**Background**

We sell toys to supermarket chains, which reopen our prices every year. They want a radio-controlled toy quadcopter for beginners, flown indoors and in gardens on calm days. It must forgive bad landings, because most returns in this class are broken in the first week. The hand transmitter and the USB charging lead are handled separately. The maker is a toy injection moulder with hand assembly.

**Goals**

- Hover for 6 minutes on a charge, from one 3.7 V lithium cell, drawing about 16 W.
- Lift at least 1.3 times its own weight at full power, so that it can flip and recover.
- Fly on after a 1.5 m fall onto a wooden floor.
- Bump into a wall at 1 m/s without the blades touching it.
- Carry lamps that show the player which end is the nose.
- Let a parent replace the propellers, and whatever protects them, at home with a screwdriver at most.

**Constraints**

- 100,000 aircraft a year.
- At most 330 × 330 mm in plan and 60 mm high, over everything. It is sold fully assembled in a window box.
- At most 110 g ready to fly.
- At least 12 mm clear under the body, for take-off from short carpet.
- The cell comes out after each flight and charges outside the aircraft. Its compartment must need a tool to open, with no small piece coming loose. EN 62115 applies.
- Ex-works cost of 9 US dollars, without transmitter and charger.
- Moulds may have two slides at most. Assembly benches have screwdrivers and small hand presses.

**Design reasoning**

**Six minutes from one small cell**

Flight time shapes everything else, so I start there. Six minutes at 16 W is 1.6 Wh. A 500 mAh cell at 3.7 V holds 1.85 Wh, so I may use 86 % of it. At the 110 g limit each of four rotors must hold up 0.27 N.

The cheapest drive is a small propeller straight on a brushed coreless motor. With a 65 mm propeller the air takes 1.6 W per rotor, even ideally. With 122 mm it takes 0.84 W, because that power falls as the diameter grows. The small propeller would push hover to about 30 W and flight time under four minutes. So I take 122 mm. With the rotors 157 mm apart, their discs keep 35 mm between them.

A big propeller turns slowly and needs torque. I plan for 6,500 rpm and 4.2 mN m at full power, where I estimate 0.4 N of lift. Hover at 110 g then takes 2.8 mN m (4.2 × 0.27 / 0.4). An 8 × 16 mm motor that runs at 50,000 rpm on 3.7 V gives 0.71 mN m per ampere, so direct drive would need 4 A per motor just to hover. Brushless motors could do it, but four of them with their controllers would eat most of the 9 dollars. I keep the brushed motor and gear it 6:1, with 10 teeth on 60.

At full power the motor runs at 39,000 rpm and must give 0.70 mN m, or 0.78 with a tenth lost in the mesh. It draws 5.7 A when blocked, so its stall torque is 4.0 mN m. At 78 % of its free speed it has 22 % of that left, 0.89 mN m. That is enough, but only above about 3.6 V at the terminals. Late in a flight the aircraft will hover well and flip poorly.

**Keeping the small teeth in mesh**

At module 0.3 the gear centres are 10.5 mm apart and the backlash is 0.08 mm. The tooth tips touch bottom if the centres close by 0.075 mm, a quarter of the module. Holding the motor in one shell and the rotor bearings in the other would stack two mouldings and their seam onto that. Instead, one carrier per rotor holds the motor and both bronze bushes.

The motor stands upright, and the carrier's lower end is the landing foot. The 16 mm can thus uses height that the foot needs anyway. The aircraft is 51.5 mm high in all.

The carrier is 30 % glass-filled polypropylene. Three ribs grip the 8 mm can at 7.91 mm. If the motor warms everything by 60 K, the seat opens by about 0.02 mm. Unfilled polypropylene would open by about 0.05 mm, half the grip. Cooling slots on both sides take two slides, which is all the maker allows.

The gear is acetal and the pinion nylon, a pair that runs quietly with little wear. The pinion's 0.95 mm bore is pressed on the 1 mm motor shaft. That push must not go through the motor's end cap, so the motor's maker does it with the shaft's rear end on an anvil.

The rotor shaft is 420 stainless, 1.96 mm in 2 mm bushes. It must be hardened, which the model doesn't call for yet. Lift goes from the propeller into the shaft, the gear's hub, a steel washer and the upper shell, with 0.3 mm of end float. For a crash I allow 10 N sideways at the propeller, nine times the aircraft's weight. That bends the shaft at the upper bush with about 310 MPa (10 N × 22.8 mm / 0.74 mm³). Annealed wire would have little in hand against that.

**Two shells, screwed from below**

Separate arms on a central body would ship flat, but the box takes the aircraft assembled, and each arm would add a joint that loosens in crashes. I make two ABS shells, 0.9 mm thick, that meet 24 mm above the floor. Each includes its half of all four arms. ABS takes the gloss of a polished mould. All bosses, ribs and pilot holes run vertically, so neither shell needs a slide.

Fifteen screws from below close the body. Eleven join the shells and four clamp the carriers. Each carrier also has three ears, 0.84 mm thick, nipped in a 0.8 mm gap between ribs of the two shells. A hard landing therefore goes from the foot into ribs of the upper shell, and the screws are not the only thing holding the carrier.

The flight board lies level over the battery. Each motor's leads run through the hollow arm, held in 1.2 mm slits in its ribs, to a keyed plug. The controller holds each motor to 2 A and stops all four if one stays blocked for 0.3 s. Four motors at that limit draw 8 A, within the 9 A of the battery's connector.

**A door that opens after every flight**

A snap door would be quicker, but the compartment must need a tool. The door hooks in at the rear and closes with one M2 screw at the front. Its necked shank is meant to keep it in the door, and it runs in a brass insert, since a thread cut in ABS would wear out with daily use. The battery socket hangs on a flying lead, so that both halves of the connector come out and are parted in the fingers. Foam on the door holds the cell and leaves it room to swell.

**Walls, floors and fingers**

A full ring round each rotor would add about 1 g per guard. I use an arc of 143° outboard, where walls are met, on three spokes. Its inner face is at least 5.5 mm outside the blade tips. It sits lower than the tips, yet touches a wall first until the aircraft leans more than 45° into it.

The guard is polypropylene, which bends where ABS would crack. A 5 N push straight onto the middle spoke stresses it to about 28 MPa, close to yield, so a harder square hit will leave a bend. The spokes are also soft up and down: a light lift on the rim can bring them up to the blades. I took both for the low mass, but neither can stay. A single screw holds each guard.

The propellers are polypropylene too. They push onto a flat on the shaft, with an estimated 30 N. Either hand fits any shaft, so a raised pip marks the clockwise ones and their pods.

**Assembly and service**

Bushes and motors are pressed into the carriers. The door's brass insert is set hot, so one press needs a heated tip. Lenses, lamps and switch are glued. The brief's benches offer neither, so the maker has yet to agree to both. The lower shell takes its insert, lenses, lamps and switch, then the carriers, the shafts with gears and washers, and the board. The headlamp lens and the plugs follow. The upper shell comes down over the shafts with its dome already on, and the screws go in from below. Guards, propellers, battery and door come last. To change a motor, fifteen screws must come out before the upper shell lifts off. That is a workshop job.

**Against the brief**

- Size: met, 295 × 295 × 51.5 mm against 330 × 330 × 60, or 51.8 mm high with the end float taken up. The cages called for below may add 8 mm in height and 35 mm in plan.
- Mass: to be weighed. I aim for 85 g, but my estimate piece by piece is nearer 97 g. The cages may weigh 13 g more than the guards they replace.
- Clearance: met, 13.8 mm against 12, under the door's finger ribs, the lowest point of the body.
- Six minutes at 16 W: to be tested. Hover at 110 g takes 6.3 W at the rotor shafts, so 16 W allows an overall efficiency of 39 %.
- Lift: to be tested. The estimate is 1.6 N against 1.08 N at 110 g, a ratio of 1.5, with a well-charged cell. Late in a flight, 1.3 times needs about 3.3 V at the motors; if the cell sags below that, it or the motor must change.
- Fall of 1.5 m: to be tested on a foot, likely missed on a guard. It brings 1.6 J, possibly onto one foot. A guard's rim takes 0.024 J before the blades are reached, so the cage must withstand this too.
- Wall at 1 m/s: missed, by my estimate, when one guard takes the whole hit squarely. The rim can give 8 mm before the wall reaches the blades. At about 6 N that takes up 0.024 J (½ × 6 N × 8 mm) of the 0.055 J. The cage must take up all 0.055 J without yielding or touching the blades.
- Lamps: met indoors, not yet shown outdoors. Two strips in the nose show from in front and above, but are hidden from behind at eye level. Lenses flush with the arms would be hidden there too, so all four arm lenses are milky and reach down to 17.8 mm above the floor, 3 mm below the arms' undersides at 20.8 mm. The rear pair is red and the front pair white, which also tells tail from nose from below. How well the red shows in a sunlit garden is to be tested.
- Home repair: to be tested. Within the tolerances of bore and shaft, the propellers' 30 N may be 10 to 50 N, and the bore may need correcting. They pull off, and a guard then needs one screw.
- Battery access: the need for a tool is met by the screw. That it stays in the door isn't shown: its 2 mm thread goes in through a 1.7 mm hole and could be turned out again. It needs a retaining ring. EN 62115 is to be tested.
- Slides: met. Only the carrier's mould has any, and it has two.
- Cost: not costed. Parts, cages and labour must be priced against the 9 dollars, and mould cavities and bench hours worked out for 100,000 a year. Brushed motors, four identical carriers and guards, and shells without slides serve it.

The guards are open above and inboard, so fingers can still reach the blades. Before release each must become a cage round its rotor that keeps out a child's finger, stays off the blades when held and opens with a screwdriver; its mass and the lift it costs must be tested. The model still has the open guards. The bushes have no seals, so sand will wear them: the pods' vents and shaft holes need a shield.

design.py (build123d, millimetres) builds the pieces and their assembly, and ends with product, the parts list, where each made piece names the folder of its shop programs. Its other words: bodies: what moves as one, the first standing still; joins: how the copies of a body hold; joints: a tree, each at 0 in the pose drawn; couples: gears, screws, belts and cables; cables: drawn only; order: each copy with the way it comes from, and how far; show: about six seconds of the product at work; yearly: how many are made in a year; spec: the ratings, loads, sizes and flows of such a product; turn: leaves its place by turning; drives: what moves each axis; balances: it walks, flies, swims or balances; tolerances: datums, sizes and fits that matter, by piece. Part 1 of 2:

FILE: design.py
"""Toy stunt quadcopter with four geared rotors. The nose points to -y."""

import functools
import math
from bisect import bisect
from itertools import accumulate

from build123d import *


# ---------------------------------------------------------------- layout
ROTOR_PITCH = 157
ARM_REACH = ROTOR_PITCH / math.sqrt(2)
SEAM = 24  # height at which the shells meet
BELLY = 15.5
WALL = 0.9
DRAFT = 0.7  # degrees, on ribs and bosses
PLAY = 0.25  # between mouldings that only drop into each other
# each rotor: heading of its arm, sense seen from above (1 is anticlockwise), angle at which its blades stand
ROTORS = {"front left": (-45, -1, 37), "front right": (-135, 1, -11), "rear right": (135, -1, 37), "rear left": (45, 1, -47)}
PODS = [Rot(0, 0, heading) * Pos(ARM_REACH, 0, 0) for heading, _, _ in ROTORS.values()]  # on the floor, x outboard
SENSES = [sense for _, sense, _ in ROTORS.values()]

# ---------------------------------------------------------------- gearing, bearings, motor
MODULE, PINION_TEETH, GEAR_TEETH = 0.3, 10, 60
TOOTH_SHIFT, BACKLASH = 0.35, 0.08
RATIO = GEAR_TEETH / PINION_TEETH
CENTRES = MODULE * (PINION_TEETH + GEAR_TEETH) / 2
MOTOR_D, MOTOR_L, MOTOR_SHAFT_D, MOTOR_SHAFT_OUT, MOTOR_FACE = 8, 16, 1, 5, 23.7  # 816 coreless motor
PINION_WIDTH, PINION_BORE, PINION_LEAD = 4, 0.95, 0.2
PINION_RELIEF_D, PINION_GRIP = 1.02, 3.4  # a short pilot starts the pinion square; the long grip holds when the nylon is warm and damp
PINION_Z = MOTOR_FACE + MOTOR_SHAFT_OUT - PINION_WIDTH  # the motor's maker presses it flush with the end of the shaft, whose other end stands on an anvil before the end cap goes on
BUSH_BORE, BUSH_L, LOWER_BUSH_D, UPPER_BUSH_D = 2, 2, 3, 4  # sintered bushes
LOWER_SEAT, UPPER_SEAT = 2.98, 3.97  # one stepped core pin forms both in the carrier, each with its shoulder
LOWER_BUSH_Z, UPPER_BUSH_Z, END_FLOAT = 15.4, 23.2, 0.3
GEAR_Z, GEAR_WIDTH, GEAR_WEB, GEAR_RIM_R, GEAR_HUB_D, GEAR_BORE = UPPER_BUSH_Z + BUSH_L, 2, 0.9, 7.5, 3.6, 1.94
WASHER_BORE, WASHER_D, WASHER_THICK, WASHER_Z = 2.2, 5, 0.3, 35  # ISO 7089 M2: the lift goes through it from the gear's hub into the upper shell
SHAFT_D, SHAFT_L, SHAFT_Z, SHAFT_CLEAR = 1.96, 32, 14.9, 3
KNURL_D, KNURL_SPAN = 2, (12, 18)  # under the gear; its crests, 0.1 proud, pass no bush and are drawn at the size of the wire
FLAT_AT, FLAT_L = 0.7, 4.5  # the flat on the tip drives the propeller
KEEPER_X, KEEPER_FROM = -CENTRES - 1, 3  # two ribs over each motor
MARK_D, MARK_PROUD, POD_MARK_AT = 1.4, 0.4, (0, 9.6)  # a pip marks the clockwise propellers and their pods

# ---------------------------------------------------------------- skin
# half plans (x, y) from nose to tail, and the levels (z, nose, tail, half width) to which they are scaled
FUSELAGE_PLAN = [(0, -63), (6.5, -62.9), (12.3, -62.3), (15.9, -60.4), (17.7, -56), (18.6, -47.5), (19.7, -36), (20.5, -22), (20.4, -6), (19.5, 9), (18, 22), (16.2, 31),
                 (13.8, 37.5), (10.2, 41.3), (5.4, 43), (0, 43.5)]
FUSELAGE_LEVELS = [(BELLY, -52, 30, 15.8), (16.2, -56.5, 34.5, 17.7), (18, -60.3, 39.3, 19.4), (21, -62.4, 42.5, 20.3), (SEAM, -63, 43.5, 20.5), (27.5, -62.4, 43.3, 20.3),
                   (30.5, -60, 42.9, 20.1), (33.5, -54.5, 42.2, 19.8), (36, -46, 41, 19.2), (38.4, -37, 38.6, 18.4), (40.1, -27, 31, 16.5), (41, -15, 17, 9.5)]
SHOULDER_FLARE = 0.32  # the higher a level, the more it widens toward the nose
CANOPY_PLAN = [(0, -44), (4, -43.7), (7.6, -42.2), (10.2, -38), (11.5, -30), (12, -18), (12, -3), (11.8, 12), (11.2, 24), (10, 32), (7.6, 37), (4, 39), (0, 39.5)]
CANOPY_LEVELS = [(33, -44, 39.5, 12), (37, -43, 38.3, 11.7), (40.4, -41.5, 35, 11.4), (44.2, -38, 29.3, 10.9), (47.3, -31, 22.5, 10.3), (49.2, -22, 15, 8.8), (50, -13, 8.5, 6.3), (50.2, -7, 4, 3.2)]
# the arms on +x, in cuts across x: x, front edge, rear edge, bottom, top
FRONT_ARM = [(15, -52, -1, 17.6, 36.5), (18.4, -47.7, -7, 17.8, 35), (21.5, -44.7, -11.5, 18.2, 33.7), (25.5, -43.3, -16, 19, 32.7), (30, -44.5, -20.6, 19.7, 31.9), (37, -49.3, -27.6, 20.3, 31.2),
             (48, -58.6, -38.7, 20.8, 30.7), (62, -71.3, -52.8, 21, 30.3), (70, -79.2, -60.8, 20.5, 30.2), (77, -86.2, -67.8, 21, 30)]
REAR_ARM = [(12, -13, 36, 17.6, 37), (17, -5, 33.3, 17.6, 35.2), (21, 2.5, 32.6, 18, 33.8), (25.5, 10, 34.6, 18.8, 32.7), (30, 16.3, 38.6, 19.5, 31.9), (37, 24.8, 45.6, 20.2, 31.2),
            (48, 37.5, 57, 20.8, 30.7), (62, 52.6, 71.1, 21, 30.3), (70, 60.8, 79.2, 20.5, 30.2), (77, 67.8, 86.2, 21, 30)]
ARMS = [(FRONT_ARM, 1), (FRONT_ARM, -1), (REAR_ARM, -1), (REAR_ARM, 1)]  # rows and side, in the order of the rotors
ARM_FULLNESS, ARM_BLEND = 2.8, 3  # 2 would be an ellipse; radius of the blend into the fuselage
POD_R, POD_FLOOR, POD_TOP, PLINTH_R, PLINTH_TOP = 13.5, 19.2, 31.6, 7.3, 33.6
LUG_AT, LUG_R, LUG_TOP = 15, 2.7, 29.6
# half sections (r, z, corner radius) of the gear pod, the barrel round the motor and the screw lug at the tip
POD_PROFILE = [(7.8, POD_FLOOR, 0), (13.45, 21.6, 2), (POD_R, SEAM + 0.4, 0), (13.3, POD_TOP - 0.3, 2), (PLINTH_R + 0.4, POD_TOP, 0), (PLINTH_R, PLINTH_TOP, 0)]
BARREL_PROFILE = [(7.1, 19.6, 1.3), (7.3, SEAM + 0.3, 0), (7, 33, 2.8)]
LUG_PROFILE = [(LUG_R - 0.05, 21.7, 0.3), (LUG_R, SEAM + 0.2, 0), (LUG_R - 0.1, LUG_TOP, 2)]
VENT_AT, VENT_SIZE = (-9.3, -11.5, -13.7), (1.1, 5)  # over the pinion

# ---------------------------------------------------------------- dome, cockpit frame, headlamps
DOME_AT, DOME_SLOPE, DOME_SUNK = (0, -27, 44.5), 22, 0.5
DOME_PLANE = Plane(Location(DOME_AT, (DOME_SLOPE, 0, 0)))
DOME_PLAN = [(0, -11.6), (4, -11.4), (7.1, -10), (8.8, -6.5), (9.3, -1), (8.6, 5), (6.6, 9.4), (3.5, 11.5), (0, 12)]
DOME_LEVELS = [(-DOME_SUNK, 1), (0.2, 0.975), (0.9, 0.87), (1.55, 0.69), (2, 0.44), (2.2, 0.22), (2.27, 0.03)]  # height over the seat, scale
DOME_HOLLOW = [(-1.1, 0.92), (-DOME_SUNK, 0.85), (0, 0.75), (0.45, 0.6), (0.85, 0.38), (1.05, 0.12)]
DOME_SCREW_Z = 40
FRAME_PROUD, FRAME_AT, FRAME_LEAN = 0.5, (0, -16.3, 40.4), 25  # the raised frame round the dome, and its rear edge
SILL_SIZE, SILL_Y, SILL_PROUD = (15.5, 3.4), -42.3, 0.7  # the step in front of that frame
HOOD_LINE_Y, HOOD_LINE_WIDTH, HOOD_LINE_PROUD = -54.5, 1.2, 0.3
HEADLAMP = [(11.4, -59.8), (14.6, -58.8), (16.7, -45), (14.4, -45)]  # the strip on +x, in plan
HEADLAMP_SUNK = 0.25
HEADLAMP_LED = (15, -39.5, 27.2)
LENS_BAR, LENS_BAR_WIDTH = 0.9, 8  # the bar that joins both strips
NOSE_MEET = SEAM + LENS_BAR + 0.1  # the cups of the nose screws rise through that bar

# ---------------------------------------------------------------- guard and its boss
GUARD_R, GUARD_Z, GUARD_BAND, GUARD_SPREAD, GUARD_DIP = 67.4, 47.8, (1.8, 3), 70, 4.3
COLLAR_Z = 35.6  # its widest line
SPOKE_PATH = [(7, COLLAR_Z), (18, 36.5), (30, 37.5), (42, 38.7), (51, 40.2), (57.3, 43.2), (62.5, 46.4), (GUARD_R - 0.1, GUARD_Z)]  # r, z
SPOKE_ROOT, SPOKE_TIP = (3, 2.7), (2.3, 2)  # width and depth
GUARD_LEAN = Pos(0, 0, COLLAR_Z) * Rot(0, GUARD_DIP, 0) * Pos(0, 0, -COLLAR_Z)  # the hoop dips outboard
COLLAR_R, COLLAR_INSIDE_R, COLLAR_TOP, COLLAR_SLOPE = 8.6, 6.5, 38.2, 4.7
BOSS_R, BOSS_TOP, KEY_WIDTH = 3.8, 36.6, 3.8
GUARD_SCREW_AT, COLLAR_FLOOR = 5.8, 35.7  # one screw, outboard in the collar
GUARD_PILOT_FLOOR = COLLAR_FLOOR - 6.6

# ---------------------------------------------------------------- propeller
HUB_Z, HUB_TOP = 37.1, 51.5
HUB_PROFILE = [(2.65, HUB_Z, 0), (2.85, 49, 0), (3.3, 50, 0), (3.25, HUB_TOP, 0.6)]
# cuts across the blade: radius, leading edge (y, z), trailing edge (y, z)
BLADE_ROOT = [(0, 2.7, 50.5, -2.7, 50.5), (4, 2.9, 50.9, -3.5, 49.7), (8, 3.2, 51, -5.7, 48.4), (12, 3.5, 51, -9.2, 46.1), (15.3, 3.7, 51, -12.8, 43.8)]
BLADE_SPAN = [BLADE_ROOT[-1], (29, 3.7, 50.9, -10.4, 45.3), (42.5, 3.4, 50.8, -8.1, 46.9), (56, 3, 50.7, -5.7, 48.4)]
BLADE_TIP = [BLADE_SPAN[-1], (58.5, 2.8, 50.7, -3.6, 49.2), (60.3, 2.2, 50.5, -1.9, 49.6), (61, 1.2, 50.3, -1.1, 49.8)]
BLADE_THICK, BLADE_EDGE, BLADE_CAMBER = 0.8, 0.76, 0.05
HUB_BORE, HUB_GRIP = 1.9, 1.4  # grips the end of the shaft: about 30 N push it on or pull it off, against 0.4 N of lift
HUB_CORE_D, HUB_CORE_TOP = 1.2, HUB_TOP - 1.6  # cores the hub out over the shaft's seat

# ---------------------------------------------------------------- motor carrier
# outlines round foot and fairing: z, radius of the foot, centre and radius of the fairing
FOOT = [(0, 5.35, -10.3, 5.35), (4.8, 5.45, -10.3, 5.45)]
FAIRING = [FOOT[-1], (9.5, 5.6, -6.6, 5.9), (14.4, 5.75, -3.6, 6.5), (POD_FLOOR, 5.9, -1.2, 7)]
EAR_Z, TUB_TOP = 23.2, SEAM + 0.04  # the ears stand proud of the seam, so that the shell screws nip them
TUB = [FAIRING[-1], (EAR_Z, 5.98, -1.2, 7.08), (TUB_TOP, 5.96, -1.2, 7.06)]
EARS, EAR_R, EAR_WIDTH, CARRIER_SCREW_AT = (0, 142, -142), 12.1, 3.6, -21  # three ears between ribs, two of them over the foot, and a fourth under a screw
CARRIER_WALL, CARRIER_FLOOR = 0.8, 1
MOTOR_GRIP, GRIP_RIBS, LEDGE_R = 7.91, (0, 135, -135), 3.3  # three crush ribs hold the can from end to end
TUBE_R, TUBE_TOP, TUBE_BORE, TUBE_FLOOR = 2.9, GEAR_Z - 0.4, 2.5, 8
SLOT_AT, SLOT_WIDTH, SLOT_SPAN = (-10.3, -12.6), 1.1, (11.5, 18)  # cooling slots

# ---------------------------------------------------------------- screws, bosses, ribs
SCREW_D, SCREW_L, LONG_SCREW_L = 1.7, 5, 6
PILOT, CLEAR, HEAD_CLEAR, BOSS_D, CUP_D, COLLAR_HIGH = 1.3, 2.1, 3.5, 3.5, 5.3, 1.2
ARM_SCREW_X, ARM_RIBS_X, ARM_LAMP_X = 30, (39, 54), 47
NOSE_SCREWS, TAIL_SCREW, TAIL_MEET = [(6.5, -54), (-6.5, -54)], (0, 35.5), 32
RIB, TAB_TOP, TAB_PLAY = 0.9, SEAM + 1.4, 0.12
WIRE_Z, WIRE_ASIDE, WIRE_SLIT = SEAM - 1, 3.9, 1.2  # slits in the arm ribs pinch each pair of wires below the seam
EDGE_TABS = [(0, -61, 90), (18.8, -5, 0), (-18.8, -5, 0), (0, 41.5, 90)]  # x, y, heading

# ---------------------------------------------------------------- battery, door, switch, lamps, board
CELL_SIZE, CELL_Z, CELL_PLAY = (25, 42.5, 7.5), 19, 0.6  # 752540 pouch cell with its protection board
BAY_WIDTH, BAY_FRONT, BAY_REAR = 26.2, -31, 26
BAY_TOP, CELL_Y = CELL_Z + CELL_SIZE[2], BAY_REAR - CELL_PLAY - CELL_SIZE[1] / 2
CELL_STOP_Y, CELL_STOP_WIDTH = BAY_REAR - CELL_SIZE[1] - 2 * CELL_PLAY - RIB / 2, 6.5  # two walls part the cell from the room for its connector
BAY_WINDOWS = [(-7, 20, 16.5), (15.5, 20, 16.5)]  # y, width, length
BAY_SILL, BAY_NOTCH = CELL_Z + 2.5, (7, 15)  # beside each window the walls are cut down to a sill, for lightness and air
LEAD_WINDOW, LEAD_WINDOW_AT, LEAD_SLIT_Y = (7.8, 5), (6, -21.7), -20.4  # the socket passes the window, and the slit beside it grips its leads
CONNECTOR_SIZE, CONNECTOR_AT, SOCKET_L = (16, 4.6, 7.4), (0, -28.2, 22.6), 10  # socket and plug, mated and stowed on edge
DOOR_WIDTH, DOOR_FRONT, DOOR_REAR, DOOR_GAP, DOOR_THICK, DOOR_RIB = 28, BAY_FRONT - 1, BAY_REAR + 1, 0.2, 1.1, 1
TONGUE_WIDTH, TONGUE_OUT, TONGUE_THICK, TONGUE_SLOT = 10, 2.2, 1.2, 2
DOOR_SCREW_D, DOOR_SCREW_L, DOOR_SCREW_HEAD, NECK_D, NECK_L = 2, 5, (4, 1.6), 1.5, 2  # captive M2 screw
DOOR_SCREW_Y, DOOR_SCREW_Z, DOOR_CUP_D, DOOR_HOLE = DOOR_FRONT - 3.7, 17.1, 6.2, 1.7  # its thread is driven once through the hole, which then keeps the neck
INSERT_D, INSERT_L, INSERT_BOSS_D, INSERT_Z = 3, 4, 5.6, DOOR_SCREW_Z + DOOR_RIB  # heat-set brass insert
GRIP_Y, GRIP_WIDTH, GRIP_PROUD = (-20.3, -17.3, -14.3), 25, 1.7  # finger ribs on the door
NUBS, NUB_PROUD = [(side * 15.2, y) for side in (1, -1) for y in (-25, 3)], 1
PAD_SIZE = (16, 22, 4)  # soft foam, which a new cell squeezes by 35 %; it leaves 0.8 for swelling
DOOR_RIB_X, DOOR_RIB_SPAN, DOOR_RIB_HIGH = 12.2, (-30, 22), 1.9  # under the rounded edges of the cell
SWITCH_SIZE, SWITCH_Y, LEVER_SIZE, SWITCH_TRAVEL, SWITCH_PIN_PITCH = (8.5, 3.7, 3.5), -45, (2, 1.5, 2), 2, 2.5
LED_D, LED_PLAY, LED_LEG, LED_LEG_PITCH = 3, 0.2, 1.5, 2.5  # 3 mm lamp with cropped legs
LENS_D, LENS_TIP, LENS_SEAT, LENS_TOP, LENS_FLANGE_D = 5, 17.8, 22.6, 26, 6.4  # the tip stands 3 mm out below the arm, to show from behind
BOARD_SIZE, BOARD_AT, BOARD_HOLE = (30, 34, 0.8), (0, -9, BAY_TOP + 5.6), 2.2
BOARD_HOLES = [(x, y) for x in (-12, 12) for y in (-14, 14)]
# Pico-EZmate sockets on the board: x, y, heading of the leads, poles
MOTOR_SOCKETS = [(12, -7, 0, 2), (-12, -7, 180, 2), (-12, 7, 180, 2), (12, 7, 0, 2)]
SWITCH_SOCKET = (4.6, -14, -90, 2)
LAMP_SOCKETS = [(12, 0, 0, 4), (-12, 0, 180, 4), (-3.4, -14, -90, 4)]  # left arms, right arms, nose
POLE_PITCH, SOCKET_MOUTH, SOCKET_HIGH = 1.2, 2.5, 1.5
POWER_AT, POWER_PITCH, POWER_HOLE = (0, -9.6), 2.54, 1.1  # holes for the flying lead of the battery socket
MOTOR_WIRE, LAMP_WIRE, POWER_WIRE = 0.6, 0.6, 1.2  # over the insulation: 30, 30 and 22 AWG
AERIAL_AT, AERIAL_L = (-5.4, 15.6), 31  # a quarter wave at 2.4 GHz

ON_BASE = (Align.CENTER, Align.CENTER, Align.MIN)
FROM_TOP = (Align.CENTER, Align.CENTER, Align.MAX)


# ---------------------------------------------------------------- sculpted bodies
def evenly(rows, count):
    """Rows at even steps, on curves that pass through the given ones and never overshoot them."""
    steps = [math.hypot(b[0] - a[0], max(abs(v - u) for u, v in zip(a[1:], b[1:])) / 2) for a, b in zip(rows, rows[1:])]
    rates = [[(v - u) / h for u, v in zip(a, b)] for a, b, h in zip(rows, rows[1:], steps)]
    slopes = [rates[0], *([2 * p * q / (p + q) if p * q > 0 else 0 for p, q in zip(a, b)] for a, b in zip(rates, rates[1:])), rates[-1]]
    run, out = [0, *accumulate(steps)], []
    for i in range(count):
        s = run[-1] * i / (count - 1)
        k = min(bisect(run, s), len(steps)) - 1
        t, h = (s - run[k]) / steps[k], steps[k]
        out.append([(1 + 2 * t) * (1 - t) ** 2 * a + t * (1 - t) ** 2 * h * p + t * t * (3 - 2 * t) * b + t * t * (t - 1) * h * q
                    for a, b, p, q in zip(rows[k], rows[k + 1], slopes[k], slopes[k + 1])])
    return out


def lofted(rings, along, depth=0):
    """A smooth solid through closed rings of points, sunk by depth under their surface. The rings run anticlockwise about along."""
    def sunk(i, j):
        here, ring = rings[i][j], rings[i]
        around = (ring[(j + 1) % len(ring)] - here).normalized() + (here - ring[j - 1]).normalized()
        onward = rings[min(i + 1, len(rings) - 1)][j] - rings[max(i - 1, 0)][j]
        return here - around.cross(onward).normalized() * depth

    grid = [[sunk(i, j) for j in range(len(ring))] for i, ring in enumerate(rings)]
    for end, inward in ((0, 1), (-1, -1)):  # both ends stay flat
        level = inward * max(inward * p.dot(along) for p in grid[end])
        grid[end] = [p + along * (level - p.dot(along)) for p in grid[end]]
    middle = rings[len(rings) // 2]
    knots = [0, *accumulate((b - a).length ** 0.75 for a, b in zip(middle, middle[1:] + middle[:1]))]
    return Solid.make_loft([Wire([Edge.make_spline(ring, periodic=True, parameters=knots)]) for ring in grid])


def both_sides(plan):
    return plan + [(-x, y) for x, y in plan[-2:0:-1]]


def stacked(plan, levels, depth, count, flare=0):
    """A body of level outlines, each the plan scaled to its nose, tail and width."""
    nose, tail, half = plan[0][1], plan[-1][1], max(x for x, _ in plan)
    unit = [(x / half, (y - nose) / (tail - nose)) for x, y in both_sides(plan)]
    wider = lambda z, aft: 1 + flare * (max(z - SEAM, 0) / (levels[-1][0] - SEAM)) ** 3 * (1 - aft) ** 2
    rings = [[Vector(x * w * wider(z, aft), y0 + aft * (y1 - y0), z) for x, aft in unit] for z, y0, y1, w in evenly(levels, count)]
    return lofted(rings, Vector(0, 0, 1), depth)


def fuselage(depth):
    return stacked(FUSELAGE_PLAN, FUSELAGE_LEVELS, depth, 24, SHOULDER_FLARE)


def belly(rise):
    """The fuselage raised by rise: the door and its frame follow its underside."""
    return Pos(0, 0, rise) * fuselage(0)


def canopy(depth, seat):
    """The canopy, cut off at seat over the plane of the dome."""
    return stacked(CANOPY_PLAN, CANOPY_LEVELS, depth, 14).split(DOME_PLANE.offset(seat), Keep.BOTTOM)


def arm_body(rows, side, depth):
    """An arm, widest at the seam."""
    turns = [math.radians(a) for a in (-90, -84, -68, -45, -22, -6, 0, 6, 22, 45, 68, 84)]
    full = lambda v: math.copysign(abs(round(v, 9)) ** (2 / ARM_FULLNESS), v)
    unit = [(way * full(math.cos(t)), way * full(math.sin(t))) for way in (1, -1) for t in turns]
    rings = [[Vector(x, (y0 + y1) / 2 + u * (y1 - y0) / 2, SEAM + v * (z1 - SEAM if v > 0 else SEAM - z0)) for u, v in unit] for x, y0, y1, z0, z1 in evenly(rows, 18)]
    arm = lofted(rings, Vector(1, 0, 0), depth)
    return arm if side > 0 else arm.mirror(Plane.YZ)


def on_arm(rows, side, x):
    """A place on the floor under an arm's middle line, with x pointing outboard."""
    _, y0, y1, _, _ = min(evenly(rows, 400), key=lambda row: abs(row[0] - x))
    y = round((y0 + y1) / 2, 1)
    return Pos(side * x, y, 0) * Rot(0, 0, math.degrees(math.atan2(math.copysign(1, y), side)))


def turned(profile, depth=0):
    """A solid of revolution from its half section, sunk by depth."""
    corners = [(0, profile[0][1], 0), *profile, (0, profile[-1][1], 0)]
    points = [Vector(r, z) for r, z, _ in corners]
    inward = [(b - a).normalized().rotate(Axis.Z, 90) for a, b in zip(points, points[1:])]
    points = [p + (m + n) * (depth / (1 + m.dot(n))) for p, m, n in zip(points, inward[:1] + inward, inward + inward[-1:])]
    with BuildPart() as body:
        with BuildSketch(Plane.XZ) as section:
            Polygon(*points, align=None)
            for point, (_, _, radius) in zip(points, corners):
                if radius > depth:
                    fillet(section.vertices().sort_by_distance(point)[0], radius - depth)
        revolve(axis=Axis.Z)
    return body.part


@functools.cache
def skin(depth=0):
    """Fuselage, canopy, arms and pods as one solid, sunk by depth: at WALL it is the room inside."""
    pod = turned(POD_PROFILE, depth).rotate(Axis.Z, 180) + Pos(-CENTRES, 0, 0) * turned(BARREL_PROFILE, depth)
    with BuildPart() as body:
        add(fuselage(depth))
        add([arm_body(rows, side, depth) for rows, side in ARMS])
        if not depth:
            fillet(body.edges(Select.NEW), ARM_BLEND)
        add(canopy(depth, -depth * (1 + DOME_SUNK / WALL)))
        add([place * pod for place in PODS])
    return body.part


def dome_body(levels, grow=0):
    """The dome's plan, stacked upright on its sloping seat."""
    rise, (_, y0, z0) = math.tan(math.radians(DOME_SLOPE)), DOME_AT
    outline = [Vector(p) + Vector(p).normalized() * grow for p in both_sides(DOME_PLAN)]
    return lofted([[Vector(p.X * f, y0 + p.Y * f, z0 + p.Y * f * rise + h) for p in outline] for h, f in levels], DOME_PLANE.z_dir)


# ---------------------------------------------------------------- drafted features
def post(d, z0, z1, at=(0, 0)):
    """A round boss or core pin, d across at z0, that widens by the draft toward z1."""
    wide = d + 2 * abs(z1 - z0) * math.tan(math.radians(DRAFT))
    low, high = (d, wide) if z0 < z1 else (wide, d)
    return Solid.make_cone(low / 2, high / 2, abs(z1 - z0), Plane((*at, min(z0, z1))))


def pin(d, z0, z1, at=(0, 0)):
    """A short round feature without draft."""
    return Solid.make_cylinder(d / 2, abs(z1 - z0), Plane((*at, min(z0, z1))))


def rib(length, width, z0, z1, at=(0, 0), draft=DRAFT):
    """A block, length by width at z0, that widens by the draft toward z1."""
    more = 2 * abs(z1 - z0) * math.tan(math.radians(draft))
    return Solid.make_loft([Wire.make_rect(length + m, width + m, Plane((*at, z))) for m, z in ((0, z0), (more, z1))], ruled=True)


def of_sense(places, sense):
    return [place for place, s in zip(places, SENSES) if s == sense]


def plan_of(place):
    return place.position.X, place.position.Y


# shell screws, driven from below: place in plan, height at which cup and boss meet, depth of the pilot hole
ARM_SCREWS = [plan_of(on_arm(rows, side, ARM_SCREW_X)) for rows, side in ARMS]
SHELL_SCREWS = [(at, SEAM, 6.7) for at in ARM_SCREWS] + [(at, NOSE_MEET, 7.4) for at in NOSE_SCREWS] + [(TAIL_SCREW, TAIL_MEET, 6.5)]
CARRIER_SCREWS = [plan_of(pod * Pos(CARRIER_SCREW_AT, 0, 0)) for pod in PODS]  # each clamps a carrier's ear between cup and boss
UPPER_BOSSES = SHELL_SCREWS + [(at, SEAM, 5.3) for at in CARRIER_SCREWS]
LUGS = [plan_of(pod * Pos(LUG_AT, 0, 0)) for pod in PODS]
GUARD_SCREWS = [plan_of(pod * Pos(GUARD_SCREW_AT, 0, 0)) for pod in PODS]
SCREW_SEATS = [(at, meet - WALL) for at, meet, _ in SHELL_SCREWS] + [(at, SEAM - WALL) for at in LUGS]
CARRIER_SEATS = [(at, EAR_Z - WALL) for at in CARRIER_SCREWS]
ARM_LAMPS = [on_arm(rows, side, ARM_LAMP_X) for rows, side in ARMS]
BOARD_SCREWS = [(BOARD_AT[0] + x, BOARD_AT[1] + y) for x, y in BOARD_HOLES]


def headlamp_strip(side, grow, z0, z1, draft=0):
    with BuildPart() as strip:
        with BuildSketch(Plane.XY.offset(z0)) as outline:
            Polygon(*HEADLAMP, align=None)
            fillet(outline.vertices(), 0.6)
            if grow:
                offset(amount=grow)
        extrude(amount=z1 - z0, taper=draft)
    return strip.part if side > 0 else strip.part.mirror(Plane.YZ)


def guard_boss():
    """The boss on a pod that carries the guard, with the key that clocks it."""
    with BuildPart() as boss:
        add(turned([(BOSS_R, PLINTH_TOP - 0.4, 0), (BOSS_R - 0.05, BOSS_TOP, 0.3)]))
        add(rib(3.4, KEY_WIDTH - 0.1, COLLAR_Z, PLINTH_TOP - 0.4, (-BOSS_R - 1, 0)))
    return boss.part


def boss_collar(z):
    """A collar with a lead-in, which centres a boss of the upper shell and keeps wires from under it."""
    bore, top = (BOSS_D + PLAY) / 2, z + COLLAR_HIGH
    with BuildPart() as collar:
        with BuildSketch(Plane.XZ):
            Polygon((bore, z), (CUP_D / 2, z), (CUP_D / 2, top), (bore + 0.3, top), (bore, top - 0.3), align=None)
        revolve(axis=Axis.Z)
    return collar.part


def door_blank(grow, rise):
    """The door's outline, from under the belly to rise above its surface."""
    with BuildPart() as blank:
        with BuildSketch(Plane.XY.offset(BELLY - 1)):
            with Locations((0, (DOOR_FRONT + DOOR_REAR) / 2)):
                RectangleRounded(DOOR_WIDTH + 2 * grow, DOOR_REAR - DOOR_FRONT + 2 * grow, 1.5 + grow)
            with Locations((0, DOOR_SCREW_Y + 2.5)):
                SlotCenterToCenter(5, DOOR_CUP_D + 2.1 + 2 * grow, rotation=90)  # ear for the screw
        extrude(amount=6)
        add(belly(rise), mode=Mode.SUBTRACT)
    return blank.part


def bay(grow=0):
    """The room for the battery and its connector."""
    return rib(BAY_WIDTH - 0.2 + 2 * grow, BAY_REAR - BAY_FRONT - 0.2 + 2 * grow, BAY_TOP + grow, BELLY + 0.3, (0, (BAY_FRONT + BAY_REAR) / 2))


def bay_notches():
    return [rib(*BAY_NOTCH, BAY_SILL, BAY_TOP + 2, (side * (width / 2 + 2), y), draft=5) for y, width, _ in BAY_WINDOWS for side in (1, -1)]


def bay_partitions():
    """Walls under the bay's roof: the two stops of the cell, and the pocket in which its connector is stowed."""
    root, (length, width, _), (_, y, z) = BAY_TOP + 0.5, CONNECTOR_SIZE, CONNECTOR_AT
    walls = [rib(CELL_STOP_WIDTH + 0.8, RIB, CELL_Z + 0.5, root, (side * (BAY_WIDTH - CELL_STOP_WIDTH + 0.8) / 2, CELL_STOP_Y)) for side in (1, -1)]
    walls += [rib(RIB, 2, z - 1.5, root, (side * (length / 2 + PLAY + RIB / 2), BAY_FRONT + 0.6)) for side in (1, -1)]
    return walls + [rib(length / 2, RIB, z - 1.5, root, (-2, y + width / 2 + PLAY + RIB / 2))]


def egg(z, foot_r, centre, fairing_r, less=0):
    """An outline round the motor's foot and the fairing toward the rotor shaft."""
    a, b, ra, rb = Vector(-CENTRES, 0, z), Vector(centre, 0, z), foot_r - less, fairing_r - less
    slope = (rb - ra) / (centre + CENTRES)
    left, right = (Vector(-slope, way * math.sqrt(1 - slope**2), 0) for way in (1, -1))
    return Wire([Edge.make_three_point_arc(a + left * ra, a - Vector(ra, 0, 0), a + right * ra), Edge.make_line(a + right * ra, b + right * rb),
                 Edge.make_three_point_arc(b + right * rb, b + Vector(rb, 0, 0), b + left * rb), Edge.make_line(b + left * rb, a + left * ra)])


# ---------------------------------------------------------------- shells
def make_upper_shell():
    roof = 45  # ribs and bosses are drawn up to here, and end in the wall
    frame = canopy(-FRAME_PROUD, 0.2).split(Plane(Location(FRAME_AT, (FRAME_LEAN - 90, 0, 0))), Keep.BOTTOM)
    hood_line = fuselage(-HOOD_LINE_PROUD) & rib(24, HOOD_LINE_WIDTH, 36, 31, (0, HOOD_LINE_Y))
    sill = fuselage(-SILL_PROUD) & rib(*SILL_SIZE, 40, 35, (0, SILL_Y), draft=5)
    fittings = [post(BOSS_D, meet, roof, at) for at, meet, _ in UPPER_BOSSES]
    fittings += [rib(RIB, LENS_BAR_WIDTH, NOSE_MEET, roof, at) for at in NOSE_SCREWS]  # hold the headlamp lens down
    fittings += [pod * rib(RIB, 5, SEAM, roof, (KEEPER_X, side * (KEEPER_FROM + 2.5))) for pod in PODS for side in (1, -1)]  # stand on the carriers' rims, 0.3 over the motors
    fittings += [pod * Rot(0, 0, a) * rib(3, RIB, SEAM, POD_TOP, (EAR_R + 0.2, 0)) for pod in PODS for a in EARS]  # take the landing loads
    fittings += [post(BOSS_D, GUARD_PILOT_FLOOR - WALL, roof, at) for at in GUARD_SCREWS]
    dome_screw = DOME_AT[:2]
    with BuildPart() as shell:
        add(skin())
        add([frame, sill, hood_line])
        add([Pos(*at) * turned(LUG_PROFILE) for at in LUGS])
        add([pod * guard_boss() for pod in PODS])
        add([pod * post(MARK_D, POD_TOP + MARK_PROUD, POD_TOP - 0.5, POD_MARK_AT) for pod in of_sense(PODS, -1)])
        split(bisect_by=Plane.XY.offset(SEAM), keep=Keep.TOP)
        add(skin(WALL), mode=Mode.SUBTRACT)
        add((skin(WALL / 2) & Compound(fittings)).solids())
        # seat of the dome, with a cup for its screw
        add(post(CUP_D + 0.4, DOME_SCREW_Z, roof + 2, dome_screw).split(DOME_PLANE.offset(-0.8), Keep.BOTTOM))
        add(dome_body([(-DOME_SUNK, 1), (1.5, 1.01)], grow=PLAY - 0.05), mode=Mode.SUBTRACT)
        add([post(BOSS_D + 0.3, DOME_SCREW_Z + WALL, roof + 2, dome_screw), pin(CLEAR, DOME_SCREW_Z - 1, DOME_SCREW_Z + 2, dome_screw)], mode=Mode.SUBTRACT)
        add([headlamp_strip(side, PLAY - 0.05, SEAM + 3, roof) for side in (1, -1)], mode=Mode.SUBTRACT)
        add([post(PILOT, meet + deep, meet - 1, at) for at, meet, deep in UPPER_BOSSES], mode=Mode.SUBTRACT)
        add([post(PILOT, LUG_TOP - WALL, SEAM - 1, at) for at in LUGS], mode=Mode.SUBTRACT)
        add([post(PILOT, GUARD_PILOT_FLOOR, PLINTH_TOP + 1, at) for at in GUARD_SCREWS], mode=Mode.SUBTRACT)
        # in each pod: the room for the thrust washer, the way for the shaft with its lead-in, and the vents
        ceiling, thrust_face, room, way = PLINTH_TOP - WALL, WASHER_Z + WASHER_THICK + END_FLOAT, WASHER_D / 2 + 0.3, SHAFT_CLEAR / 2
        seat = turned([(room + 0.6, ceiling - 0.3, 0), (room, ceiling + 0.3, 0), (room, thrust_face, 0), (way + 0.3, thrust_face, 0), (way, thrust_face + 0.3, 0), (way, BOSS_TOP + 1, 0)])
        add([pod * seat for pod in PODS], mode=Mode.SUBTRACT)
        with BuildSketch(Plane.XY.offset(POD_TOP - 0.7)):
            with Locations(*[pod * Pos(x, 0, 0) for pod in PODS for x in VENT_AT]):
                SlotOverall(VENT_SIZE[1], VENT_SIZE[0], rotation=90)
        extrude(amount=3, mode=Mode.SUBTRACT)
    return shell.part


def make_lower_shell():
    floor = BELLY + WALL
    on_seam = Plane.XY.offset(SEAM)
    fittings = [post(CUP_D, meet, BELLY, at) for at, meet, _ in SHELL_SCREWS]
    fittings += [rib(RIB, LENS_BAR_WIDTH, SEAM, BELLY, at) for at in NOSE_SCREWS]  # the headlamp lens lies on these
    fittings += [post(CUP_D, EAR_Z, BELLY, at) for at in CARRIER_SCREWS]
    fittings += [pod * Rot(0, 0, a) * rib(2.4, RIB, EAR_Z, POD_FLOOR, (EAR_R, 0)) for pod in PODS for a in EARS]  # the carriers' ears lie on these
    fittings += [place * post(LENS_FLANGE_D + 0.4, LENS_SEAT, BELLY) for place in ARM_LAMPS]
    fittings += [on_arm(rows, side, x) * rib(RIB, 20, SEAM, BELLY) for rows, side in ARMS for x in ARM_RIBS_X]
    fittings += [Pos(x, y) * Rot(0, 0, a) * rib(4, RIB, SEAM, BELLY) for x, y, a in EDGE_TABS]
    # the ribs rise past the seam as tabs, which locate the upper shell
    tabs = [arm_body(rows, side, WALL + TAB_PLAY) & Compound([on_arm(rows, side, x) * rib(RIB - 0.1, 20, TAB_TOP, SEAM - 0.3) for x in ARM_RIBS_X]) for rows, side in ARMS]
    tabs += [fuselage(WALL + TAB_PLAY) & Compound([Pos(x, y) * Rot(0, 0, a) * rib(3.9, RIB - 0.1, TAB_TOP, SEAM - 0.3) for x, y, a in EDGE_TABS])]
    pocket = (SWITCH_SIZE[0] + PLAY, SWITCH_SIZE[1] + PLAY)
    with BuildPart() as shell:
        add(skin())
        add([Pos(*at) * turned(LUG_PROFILE) for at in LUGS])
        split(bisect_by=on_seam, keep=Keep.BOTTOM)
        add(skin(WALL), mode=Mode.SUBTRACT)
        add((skin(WALL / 2) & Compound(fittings)).solids())
        add([piece for tab in tabs for piece in tab.solids()])
        add([Pos(*at) * boss_collar(SEAM) for at in ARM_SCREWS])
        slits = [rib(3, WIRE_SLIT, WIRE_Z - 0.4, TAB_TOP + 1, (0, side * WIRE_ASIDE)) for side in (1, -1)]
        add([on_arm(rows, side, x) * slit for rows, side in ARMS for x in ARM_RIBS_X for slit in slits], mode=Mode.SUBTRACT)
        # battery bay with its door frame and the boss for the insert, and on its roof the bosses for the board
        add((door_blank(DOOR_GAP + WALL, 2 * WALL) + bay(WALL)) & belly(WALL / 2))
        add([post(BOSS_D, BOARD_AT[2], BAY_TOP + 0.5, at) for at in BOARD_SCREWS])
        door_screw, insert_floor = (0, DOOR_SCREW_Y), INSERT_Z + INSERT_L + 1
        add([pin(DOOR_CUP_D + 2.2, floor, INSERT_Z + WALL, door_screw), post(INSERT_BOSS_D, insert_floor + WALL, INSERT_Z, door_screw)])
        add(bay(), mode=Mode.SUBTRACT)
        add(bay_partitions())
        add(door_blank(DOOR_GAP, WALL), mode=Mode.SUBTRACT)
        add([pin(DOOR_CUP_D + 0.4, BELLY, INSERT_Z, door_screw), pin(INSERT_D, INSERT_Z - 1, insert_floor, door_screw)], mode=Mode.SUBTRACT)
        with Locations((0, DOOR_REAR + 1, floor - 0.05)):
            Box(TONGUE_WIDTH + 0.8, 5, TONGUE_SLOT, align=ON_BASE, mode=Mode.SUBTRACT)  # slot for the door's tongue
        with BuildSketch(Plane.XY.offset(BAY_TOP + 0.4)) as windows:
            for y, width, length in BAY_WINDOWS:
                with Locations((0, y)):
                    RectangleRounded(width, length, 1.5)
        extrude(windows.sketch, amount=1, mode=Mode.SUBTRACT)
        extrude(windows.sketch, amount=-0.5, taper=-45, mode=Mode.SUBTRACT)  # no square edge faces the pouch
        add(bay_notches(), mode=Mode.SUBTRACT)
        with BuildSketch(Plane.XY.offset(BAY_TOP - 0.2)):
            with Locations(LEAD_WINDOW_AT):
                RectangleRounded(*LEAD_WINDOW, 0.5)
            with Locations((1, LEAD_SLIT_Y)):
                SlotOverall(4.6, POWER_WIRE)
        extrude(amount=2, mode=Mode.SUBTRACT)
        add([post(PILOT, BAY_TOP + WALL, BOARD_AT[2] + 1, at) for at in BOARD_SCREWS], mode=Mode.SUBTRACT)
        # pocket and slot for the switch, and the nubs on the belly
        add(rib(pocket[0] + 2 * RIB, pocket[1] + 2 * RIB, floor + 2.8, floor - 0.3, (0, SWITCH_Y)))
        with Locations((0, SWITCH_Y, floor)):
            Box(*pocket, 4, align=ON_BASE, mode=Mode.SUBTRACT)
            Box(LEVER_SIZE[0] + SWITCH_TRAVEL + 1, LEVER_SIZE[1] + 1, 4, mode=Mode.SUBTRACT)
        add([Pos(*at) * turned([(0.8, BELLY - NUB_PROUD, 0.4), (0.9, BELLY + 0.5, 0)]) for at in NUBS])
        # screw holes, lens holes, and the openings for the carriers
        add([post(HEAD_CLEAR, seat, BELLY - 1, at).fuse(pin(CLEAR, seat - 1, seat + 2, at)) for at, seat in SCREW_SEATS + CARRIER_SEATS], mode=Mode.SUBTRACT)
        add([place * pin(LENS_D + PLAY, BELLY, SEAM) for place in ARM_LAMPS], mode=Mode.SUBTRACT)
        opening = Solid.extrude(Face(egg(*TUB[1], less=-0.1)), (0, 0, -6))
        add([pod * opening for pod in PODS], mode=Mode.SUBTRACT)
    return shell.part


def make_battery_door():
    top, screw = BELLY + WALL, (0, DOOR_SCREW_Y)
    with BuildPart() as door:
        add(door_blank(0, WALL))
        add(belly(WALL - DOOR_THICK), mode=Mode.INTERSECT)
        front, rear = DOOR_RIB_SPAN
        add([rib(DOOR_RIB, rear - front, top + DOOR_RIB_HIGH, top - 0.3, (side * DOOR_RIB_X, (front + rear) / 2)) for side in (1, -1)])
        add(rib(CONNECTOR_SIZE[0] - 2, DOOR_RIB, CONNECTOR_AT[2] - CONNECTOR_SIZE[2] / 2 - PLAY, top - 0.3, CONNECTOR_AT[:2]))  # shuts the connector's pocket
        with Locations((0, DOOR_REAR - 1.2, top)):
            Box(TONGUE_WIDTH, 1.2 + TONGUE_OUT, TONGUE_THICK, align=(Align.CENTER, Align.MIN, Align.MIN))
        chamfer(door.edges().group_by(Axis.Y)[-1].sort_by(Axis.Z)[0], 0.3)
        add(pin(DOOR_CUP_D, top, INSERT_Z, screw))
        add([pin(DOOR_CUP_D - 2 * DOOR_RIB, top - DOOR_THICK, DOOR_SCREW_Z, screw), pin(DOOR_HOLE, BELLY, INSERT_Z, screw)], mode=Mode.SUBTRACT)
        with BuildSketch(Plane.XY.offset(BELLY)):
            with Locations(*[(0, y) for y in GRIP_Y]):
                SlotOverall(GRIP_WIDTH, 1.2)
        extrude(amount=-GRIP_PROUD, taper=5)
    return door.part


def make_foam_pad():
    with BuildPart() as pad:
        with BuildSketch():
            RectangleRounded(*PAD_SIZE[:2], 2)
        extrude(amount=PAD_SIZE[2])
    return pad.part


def make_dome():
    foot, screw = DOME_SCREW_Z + WALL, DOME_AT[:2]
    with BuildPart() as dome:
        add(dome_body(DOME_LEVELS))
        add(dome_body(DOME_HOLLOW), mode=Mode.SUBTRACT)
        add(post(BOSS_D - 0.1, foot, foot + 8, screw).split(DOME_PLANE.offset(1.5), Keep.BOTTOM))
        add(post(PILOT, DOME_SCREW_Z + SCREW_L + 0.5, foot - 1, screw), mode=Mode.SUBTRACT)
    return dome.part


def make_headlamp_lens():
    """Both strips on one bar, each with a saddle for the lamp that shines into it."""
    led_x, led_y, led_z = HEADLAMP_LED
    bar_y, top, bore = NOSE_SCREWS[0][1], SEAM + LENS_BAR, LED_D + LED_PLAY
    with BuildPart() as lens:
        with BuildSketch(Plane.XY.offset(SEAM)):
            half = [(8, bar_y - LENS_BAR_WIDTH / 2), (10.6, -60.2), (15, -59.4), (16.6, -52.5), (17.9, led_y), (12.1, led_y), (11, bar_y + LENS_BAR_WIDTH / 2)]
            Polygon(*half, *[(-x, y) for x, y in half[::-1]], align=None)
            with Locations(*NOSE_SCREWS):
                Circle((CUP_D + PLAY) / 2, mode=Mode.SUBTRACT)
        extrude(amount=LENS_BAR)
        for side in (1, -1):
            add(fuselage(HEADLAMP_SUNK) & headlamp_strip(side, 0, top, 40, draft=0.6))
            add(rib(LED_D + 2, 1.5, led_z + 1, top, (side * led_x, led_y - 1.8)))
            with Locations(Location((side * led_x, led_y - 2, led_z), (90, 0, 0))):
                Cylinder(bore / 2, 4, mode=Mode.SUBTRACT)
            with Locations((side * led_x, led_y - 2, led_z)):
                Box(bore, 4, 2, align=ON_BASE, mode=Mode.SUBTRACT)
    return lens.part


def make_arm_lens():
    r, bore, flange = LENS_D / 2, (LED_D + LED_PLAY) / 2, LENS_FLANGE_D / 2
    with BuildPart() as lens:
        add(turned([(r - 0.05, LENS_TIP, 1.2), (r, LENS_SEAT, 0), (flange, LENS_SEAT, 0), (flange, LENS_SEAT + 0.9, 0), (r, LENS_SEAT + 0.9, 0), (r - 0.03, LENS_TOP, 0)]))
        add(turned([(bore - 0.05, LENS_TIP + 0.85, 1.2), (bore + 0.05, LENS_TOP + 1, 0)]), mode=Mode.SUBTRACT)
    return lens.part


# ---------------------------------------------------------------- drive
def cooling_slot(x, side):
    """A slot in one side of the foot, drafted for a slide."""
    low, high = SLOT_SPAN
    with BuildPart() as slot:
        with BuildSketch(Plane((x, side * 3.7, (low + high) / 2), x_dir=(0, 0, 1), z_dir=(0, side, 0))):
            SlotOverall(high - low, SLOT_WIDTH)
        extrude(amount=4, taper=-1)
    return slot.part


def carrier_body(less=0):
    """Foot, fairing and tub as one solid, sunk by less."""
    foot = [(FOOT[0][0] + CARRIER_FLOOR * less / CARRIER_WALL, *FOOT[0][1:]), FOOT[1]]
    fairing = [(z, r, centre - 0.45 * less * (k > 0), wide) for k, (z, r, centre, wide) in enumerate(FAIRING)]
    tub = [(z, r, centre - 0.45 * less, wide) for z, r, centre, wide in TUB]
    if less:
        tub = [tub[0], (TUB_TOP + 1, tub[0][1] + 0.11, tub[0][2], tub[0][3] + 0.11)]
    with BuildPart() as body:
        add(Solid.make_loft([egg(*row, less) for row in foot], ruled=True))
        add(Solid.make_loft([egg(*row, less) for row in fairing]))
        add(Solid.make_loft([egg(*row, less) for row in tub], ruled=True))
        if not less:
            fillet(body.faces().sort_by(Axis.Z)[0].edges(), 0.7)
    return body.part


def make_motor_carrier():
    """One moulding holds the motor and both bushes, and so fixes the centres of the gears."""
    motor, screw, ledge = (-CENTRES, 0), (CARRIER_SCREW_AT, 0), MOTOR_FACE - MOTOR_L
    reach = lambda a: 3 if a else CENTRES - TUBE_R - LEDGE_R + 0.5
    fittings = [Pos(*motor) * Rot(0, 0, a) * rib(reach(a), RIB - 0.1, MOTOR_FACE - 0.2, 0, (LEDGE_R + 0.2 + reach(a) / 2, 0), draft=0.55) for a in GRIP_RIBS]
    fittings += [post(2 * TUBE_R, TUBE_TOP, 0)]
    with BuildPart() as carrier:
        add(carrier_body())
        with BuildSketch(Plane.XY.offset(EAR_Z)):
            with Locations(*[Rot(0, 0, a) for a in EARS]):
                Rectangle(EAR_R, EAR_WIDTH, align=(Align.MIN, Align.CENTER))
            with Locations((CARRIER_SCREW_AT + 3, 0)):
                SlotCenterToCenter(6, CUP_D)
            with Locations(screw):
                Circle(CLEAR / 2, mode=Mode.SUBTRACT)
        extrude(amount=TUB_TOP - EAR_Z)
        add(Pos(*screw) * boss_collar(TUB_TOP))
        add(carrier_body(CARRIER_WALL), mode=Mode.SUBTRACT)
        within = carrier_body(CARRIER_WALL / 2)
        add([piece for fitting in fittings for piece in (within & fitting).solids()])
        # the ribs grip the motor's can up to its pinion end, and their steps are its stop
        grip = MOTOR_GRIP / 2
        add(Pos(*motor) * turned([(grip, ledge, 0), (grip, MOTOR_FACE - 0.8, 0), (grip + 0.4, MOTOR_FACE - 0.1, 0)]), mode=Mode.SUBTRACT)
        lower, upper, lower_top = LOWER_SEAT / 2, UPPER_SEAT / 2, LOWER_BUSH_Z + BUSH_L
        bore = turned([(TUBE_BORE / 2 - 0.1, TUBE_FLOOR, 0), (TUBE_BORE / 2, LOWER_BUSH_Z, 0), (lower, LOWER_BUSH_Z, 0), (lower, lower_top, 0), (lower + 0.15, lower_top + 0.5, 0),
                       (lower + 0.22, UPPER_BUSH_Z, 0), (upper, UPPER_BUSH_Z, 0), (upper, TUBE_TOP - 0.3, 0), (upper + 0.2, TUBE_TOP + 0.1, 0)])
        add(bore & carrier_body(CARRIER_WALL), mode=Mode.SUBTRACT)
        add([cooling_slot(x, side) for x in SLOT_AT for side in (1, -1)], mode=Mode.SUBTRACT)
    return carrier.part


def toothed(teeth, shift, thinner=0):
    """The outline of a 20 degree involute wheel, with a tooth on +x."""
    pressure = math.radians(20)
    pitch = MODULE * teeth / 2
    base, root, tip = pitch * math.cos(pressure), pitch - MODULE * (1.25 - shift), pitch + MODULE * (1 + shift)
    involute = lambda a: math.tan(a) - a
    half = lambda r: (MODULE * (math.pi / 2 + 2 * shift * math.tan(pressure)) - thinner) / (2 * pitch) + involute(pressure) - involute(math.acos(min(base / r, 1)))
    start = max(base, root)
    radii = (start, (start + tip) / 2, tip)
    edges = []
    for k in range(teeth):
        at = lambda r, way, k=k: Vector(r, 0).rotate(Axis.Z, math.degrees(2 * math.pi * k / teeth + way * half(r)))
        edges += [Edge.make_three_point_arc(*(at(r, way) for r in radii)) for way in (-1, 1)]
        edges += [Edge.make_line(at(tip, -1), at(tip, 1)), Edge.make_line(at(root, 1), at(root, -1, k + 1))]
        if root < base:
            edges += [Edge.make_line(at(root, way), at(base, way)) for way in (-1, 1)]
    return Face(Wire(edges))


def make_pinion():
    bore, relief, step = PINION_BORE / 2, PINION_RELIEF_D / 2, PINION_WIDTH - PINION_GRIP
    with BuildPart() as pinion:
        extrude(toothed(PINION_TEETH, TOOTH_SHIFT), amount=PINION_WIDTH, dir=(0, 0, 1))
        add(turned([(relief + PINION_LEAD, 0, 0), (relief, PINION_LEAD, 0), (relief, step - 0.1, 0), (bore, step, 0), (bore, PINION_WIDTH, 0)]), mode=Mode.SUBTRACT)
    return pinion.part


def make_spur_gear():
    hub_top, bore = WASHER_Z - GEAR_Z, GEAR_BORE / 2
    with BuildPart() as gear:
        extrude(toothed(GEAR_TEETH, -TOOTH_SHIFT, BACKLASH), amount=GEAR_WIDTH, dir=(0, 0, 1))
        add(post(2 * GEAR_RIM_R, GEAR_WEB, GEAR_WIDTH), mode=Mode.SUBTRACT)
        add(post(GEAR_HUB_D, hub_top, GEAR_WEB))
        with PolarLocations(4.8, 5):
            Hole(1.9)
        add(turned([(bore + 0.2, 0, 0), (bore, 0.35, 0), (bore, hub_top, 0)]), mode=Mode.SUBTRACT)
    return gear.part

def shaft_profile(d):
    """Half section (r, z) of the rotor shaft, d across on both sides of its knurl."""
    start, end = KNURL_SPAN
    return [(d / 2 - 0.25, 0), (d / 2, 0.3), (d / 2, start - 0.2), (KNURL_D / 2, start), (KNURL_D / 2, end), (d / 2, end + 0.2), (d / 2, SHAFT_L - 0.3), (d / 2 - 0.25, SHAFT_L)]


def make_rotor_shaft():
    with BuildPart() as shaft:
        add(turned([(r, z, 0) for r, z in shaft_profile(SHAFT_D)]))
        with Locations((0, FLAT_AT, SHAFT_L)):
            Box(SHAFT_D, SHAFT_D, FLAT_L, align=(Align.CENTER, Align.MIN, Align.MAX), mode=Mode.SUBTRACT)
    return shaft.part


# ---------------------------------------------------------------- propellers and guards
def blade_line(x, y1, z1, y0, z0):
    """Leading edge, crown and trailing edge of the blade's middle surface."""
    crown = BLADE_CAMBER * math.hypot(y1 - y0, z1 - z0) * (z1 > z0)
    return Vector(x, y1, z1), Vector(x, (y0 + y1) / 2, (z0 + z1) / 2 + crown), Vector(x, y0, z0)


def blade_section(*row):
    lead, crown, trail = blade_line(*row)
    upright = (lead - trail).length / (lead.Y - trail.Y)
    edge, middle = Vector(0, 0, upright * BLADE_EDGE / 2), Vector(0, 0, upright * BLADE_THICK / 2)
    return Wire([Edge.make_three_point_arc(lead + edge, crown + middle, trail + edge), Edge.make_line(trail + edge, trail - edge),
                 Edge.make_three_point_arc(trail - edge, crown - middle, lead - edge), Edge.make_line(lead - edge, lead + edge)])


def make_propeller_ccw():
    with BuildPart() as propeller:
        add(turned(HUB_PROFILE))
        for rows in (BLADE_ROOT, BLADE_SPAN, BLADE_TIP):
            with PolarLocations(0, 2):
                add(Solid.make_loft([blade_section(*row) for row in rows]))
        guide, end = SHAFT_D / 2, SHAFT_Z + SHAFT_L
        with BuildPart(mode=Mode.SUBTRACT):  # the bore, with a flat for that of the shaft
            add(turned([(guide + 0.35, HUB_Z, 0), (guide + 0.06, HUB_Z + 0.4, 0), (guide, end - HUB_GRIP - 0.4, 0), (HUB_BORE / 2, end - HUB_GRIP - 0.3, 0), (HUB_BORE / 2, end, 0)]))
            with BuildSketch(Plane.YZ):
                start = end - FLAT_L + 0.2
                Polygon((guide + 0.2, start), (FLAT_AT + 0.03, start + 0.6), (FLAT_AT, end), (guide + 0.2, end), align=None)
            extrude(amount=SHAFT_D, both=True, mode=Mode.SUBTRACT)
        add(post(HUB_CORE_D, HUB_CORE_TOP, end - 0.1), mode=Mode.SUBTRACT)
    return propeller.part


def make_propeller_cw():
    with BuildPart() as propeller:
        add(make_propeller_ccw())
        mirror(about=Plane.YZ, mode=Mode.REPLACE)
        _, crown, _ = blade_line(*BLADE_ROOT[2])
        with PolarLocations(0, 2):
            add(post(MARK_D, crown.Z + BLADE_THICK / 2 + MARK_PROUD, crown.Z + 0.15, (-crown.X, crown.Y)))
    return propeller.part


def hoop():
    """Band, three spokes and collar, before they are leant."""
    radii = lambda r: [(root + (tip - root) * r / GUARD_R) / 2 for root, tip in zip(SPOKE_ROOT, SPOKE_TIP)]
    spoke = Solid.make_loft([Wire([Edge.make_ellipse(*radii(r), Plane((r, 0, z), x_dir=(0, 1, 0), z_dir=(1, 0, 0)))]) for r, z in evenly(SPOKE_PATH, 16)])
    sweep_angle, half_width, half_height = 2 * GUARD_SPREAD + 3, GUARD_BAND[0] / 2, GUARD_BAND[1] / 2
    with BuildPart() as body:
        with BuildSketch(Plane.XZ.rotated((0, 0, -sweep_angle / 2))) as section:
            with Locations((GUARD_R, GUARD_Z)):
                side = [(half_width - 0.2, -half_height), (half_width, 0), (half_width - 0.2, half_height)]
                Polygon(*side, *[(-x, -y) for x, y in side], align=None)
            fillet([corner for k in (0, -1) for corner in section.vertices().group_by(Axis.Y)[k]], 0.6)
        revolve(axis=Axis.Z, revolution_arc=sweep_angle)
        fillet([edge for end in body.faces().sort_by(Axis.X)[:2] for edge in end.edges()], 0.4)
        with PolarLocations(0, 3, -GUARD_SPREAD, 2 * GUARD_SPREAD, endpoint=True):
            add(spoke)
        add(turned([(COLLAR_R - 1.1, PLINTH_TOP - 1, 0), (COLLAR_R, COLLAR_Z, 0), (COLLAR_R - 0.7, COLLAR_TOP + 2, 0)]).split(Plane(Location((0, 0, COLLAR_TOP), (0, COLLAR_SLOPE, 0))), Keep.BOTTOM))
    return body.part


def make_guard():
    bore, screw = BOSS_R + PLAY / 2, (GUARD_SCREW_AT, 0)
    with BuildPart() as guard:
        add(GUARD_LEAN * hoop())
        split(bisect_by=Plane.XY.offset(PLINTH_TOP), keep=Keep.TOP)
        add(turned([(bore + 0.25, PLINTH_TOP, 0), (bore, PLINTH_TOP + 0.3, 0), (bore, COLLAR_FLOOR, 0), (COLLAR_INSIDE_R - 0.3, COLLAR_FLOOR, 0), (COLLAR_INSIDE_R + 0.2, COLLAR_TOP + 2, 0)]), mode=Mode.SUBTRACT)
        add([pin(CLEAR, PLINTH_TOP, COLLAR_FLOOR, screw), post(HEAD_CLEAR, COLLAR_FLOOR, COLLAR_TOP + 2, screw)], mode=Mode.SUBTRACT)
        # the collar is split at its high side, where it takes the key of the boss
        add(rib(COLLAR_R, KEY_WIDTH + 0.2, PLINTH_TOP, COLLAR_TOP + 2, (-COLLAR_R + 2, 0)), mode=Mode.SUBTRACT)
    return guard.part


# ---------------------------------------------------------------- electrics and bought parts
def make_flight_board():
    with BuildPart() as board:
        with BuildSketch():
            RectangleRounded(*BOARD_SIZE[:2], 2)
            with Locations(*BOARD_HOLES):
                Circle(BOARD_HOLE / 2, mode=Mode.SUBTRACT)
            with Locations(POWER_AT), GridLocations(POWER_PITCH, 0, 2, 1):
                Circle(POWER_HOLE / 2, mode=Mode.SUBTRACT)
        extrude(amount=BOARD_SIZE[2])
    return board.part


def make_motor_can():
    with BuildPart() as can:
        Cylinder(MOTOR_D / 2, MOTOR_L, align=FROM_TOP)
        fillet(can.edges().group_by(Axis.Z)[-1], 0.4)
        Cylinder(1.5, 0.5, align=ON_BASE)  # nose of the front bearing
        add([pin(MOTOR_D - 1, -MOTOR_L, 0.4 - MOTOR_L), pin(MOTOR_SHAFT_D + 0.06, 2 - MOTOR_L, 0.5)], mode=Mode.SUBTRACT)
    return can.part


def make_motor_shaft():
    with BuildPart() as shaft:
        add(pin(MOTOR_SHAFT_D, 3 - MOTOR_L, MOTOR_SHAFT_OUT))
        chamfer(shaft.edges().group_by(Axis.Z)[-1], 0.1)
    return shaft.part


def make_bush(d):
    with BuildPart() as bush:
        Cylinder(d / 2, BUSH_L, align=ON_BASE)
        Hole(BUSH_BORE / 2)
        chamfer(bush.edges().filter_by(GeomType.CIRCLE), 0.15)
    return bush.part


def make_thrust_washer():
    with BuildPart() as washer:
        Cylinder(WASHER_D / 2, WASHER_THICK, align=ON_BASE)
        Hole(WASHER_BORE / 2)
    return washer.part


def make_insert():
    with BuildPart() as insert:
        Cylinder(INSERT_D / 2, INSERT_L, align=FROM_TOP)
        Hole(DOOR_SCREW_D / 2)
    return insert.part


def make_door_screw():
    r, neck, (head, high) = DOOR_SCREW_D / 2, NECK_D / 2, DOOR_SCREW_HEAD
    with BuildPart() as screw:
        add(turned([(neck, -DOOR_SCREW_L, 0), (r, 0.25 - DOOR_SCREW_L, 0), (r, -NECK_L, 0), (neck, -NECK_L, 0), (neck, 0, 0), (head / 2, 0, 0), (head / 2, high, 0.5 * high)]))
        with Locations((0, 0, high)), PolarLocations(0, 2, 0, 180):
            Box(head / 2, head / 8, high, mode=Mode.SUBTRACT)  # cross recess
    return screw.part


def make_tapping_screw(d, length):
    head, high = round(1.9 * d, 1), round(0.83 * d, 2)
    with BuildPart() as screw:
        add(turned([(0.1 * d, -length, 0), (d / 2, 0.8 * d - length, 0), (d / 2, 0, 0), (head / 2, 0, 0), (head / 2, high, 0.4 * high)]))
        with Locations((0, 0, high)), PolarLocations(0, 2, 0, 180):
            Box(head / 2, head / 8, high, mode=Mode.SUBTRACT)  # cross recess
    return screw.part


def make_battery():
    with BuildPart() as cell:
        Box(*CELL_SIZE, align=ON_BASE)
        fillet(cell.edges().filter_by(Axis.Y), 2)
        chamfer([edge for end in cell.faces().filter_by(Axis.Y) for edge in end.edges()], 0.5)
    return cell.part


def plug_nose(play):
    """The keyed part of the battery plug that enters the socket."""
    _, width, high = CONNECTOR_SIZE
    mouth = CONNECTOR_SIZE[0] / 2 - SOCKET_L
    with BuildPart() as nose:
        with BuildSketch(Plane.YZ.offset(mouth)) as section:
            Rectangle(width - 1.5 + 2 * play, high - 1.5 + 2 * play)
            chamfer(section.vertices().group_by(Axis.Y)[-1], 0.7)  # key
        extrude(amount=SOCKET_L / 2)
    return nose.part
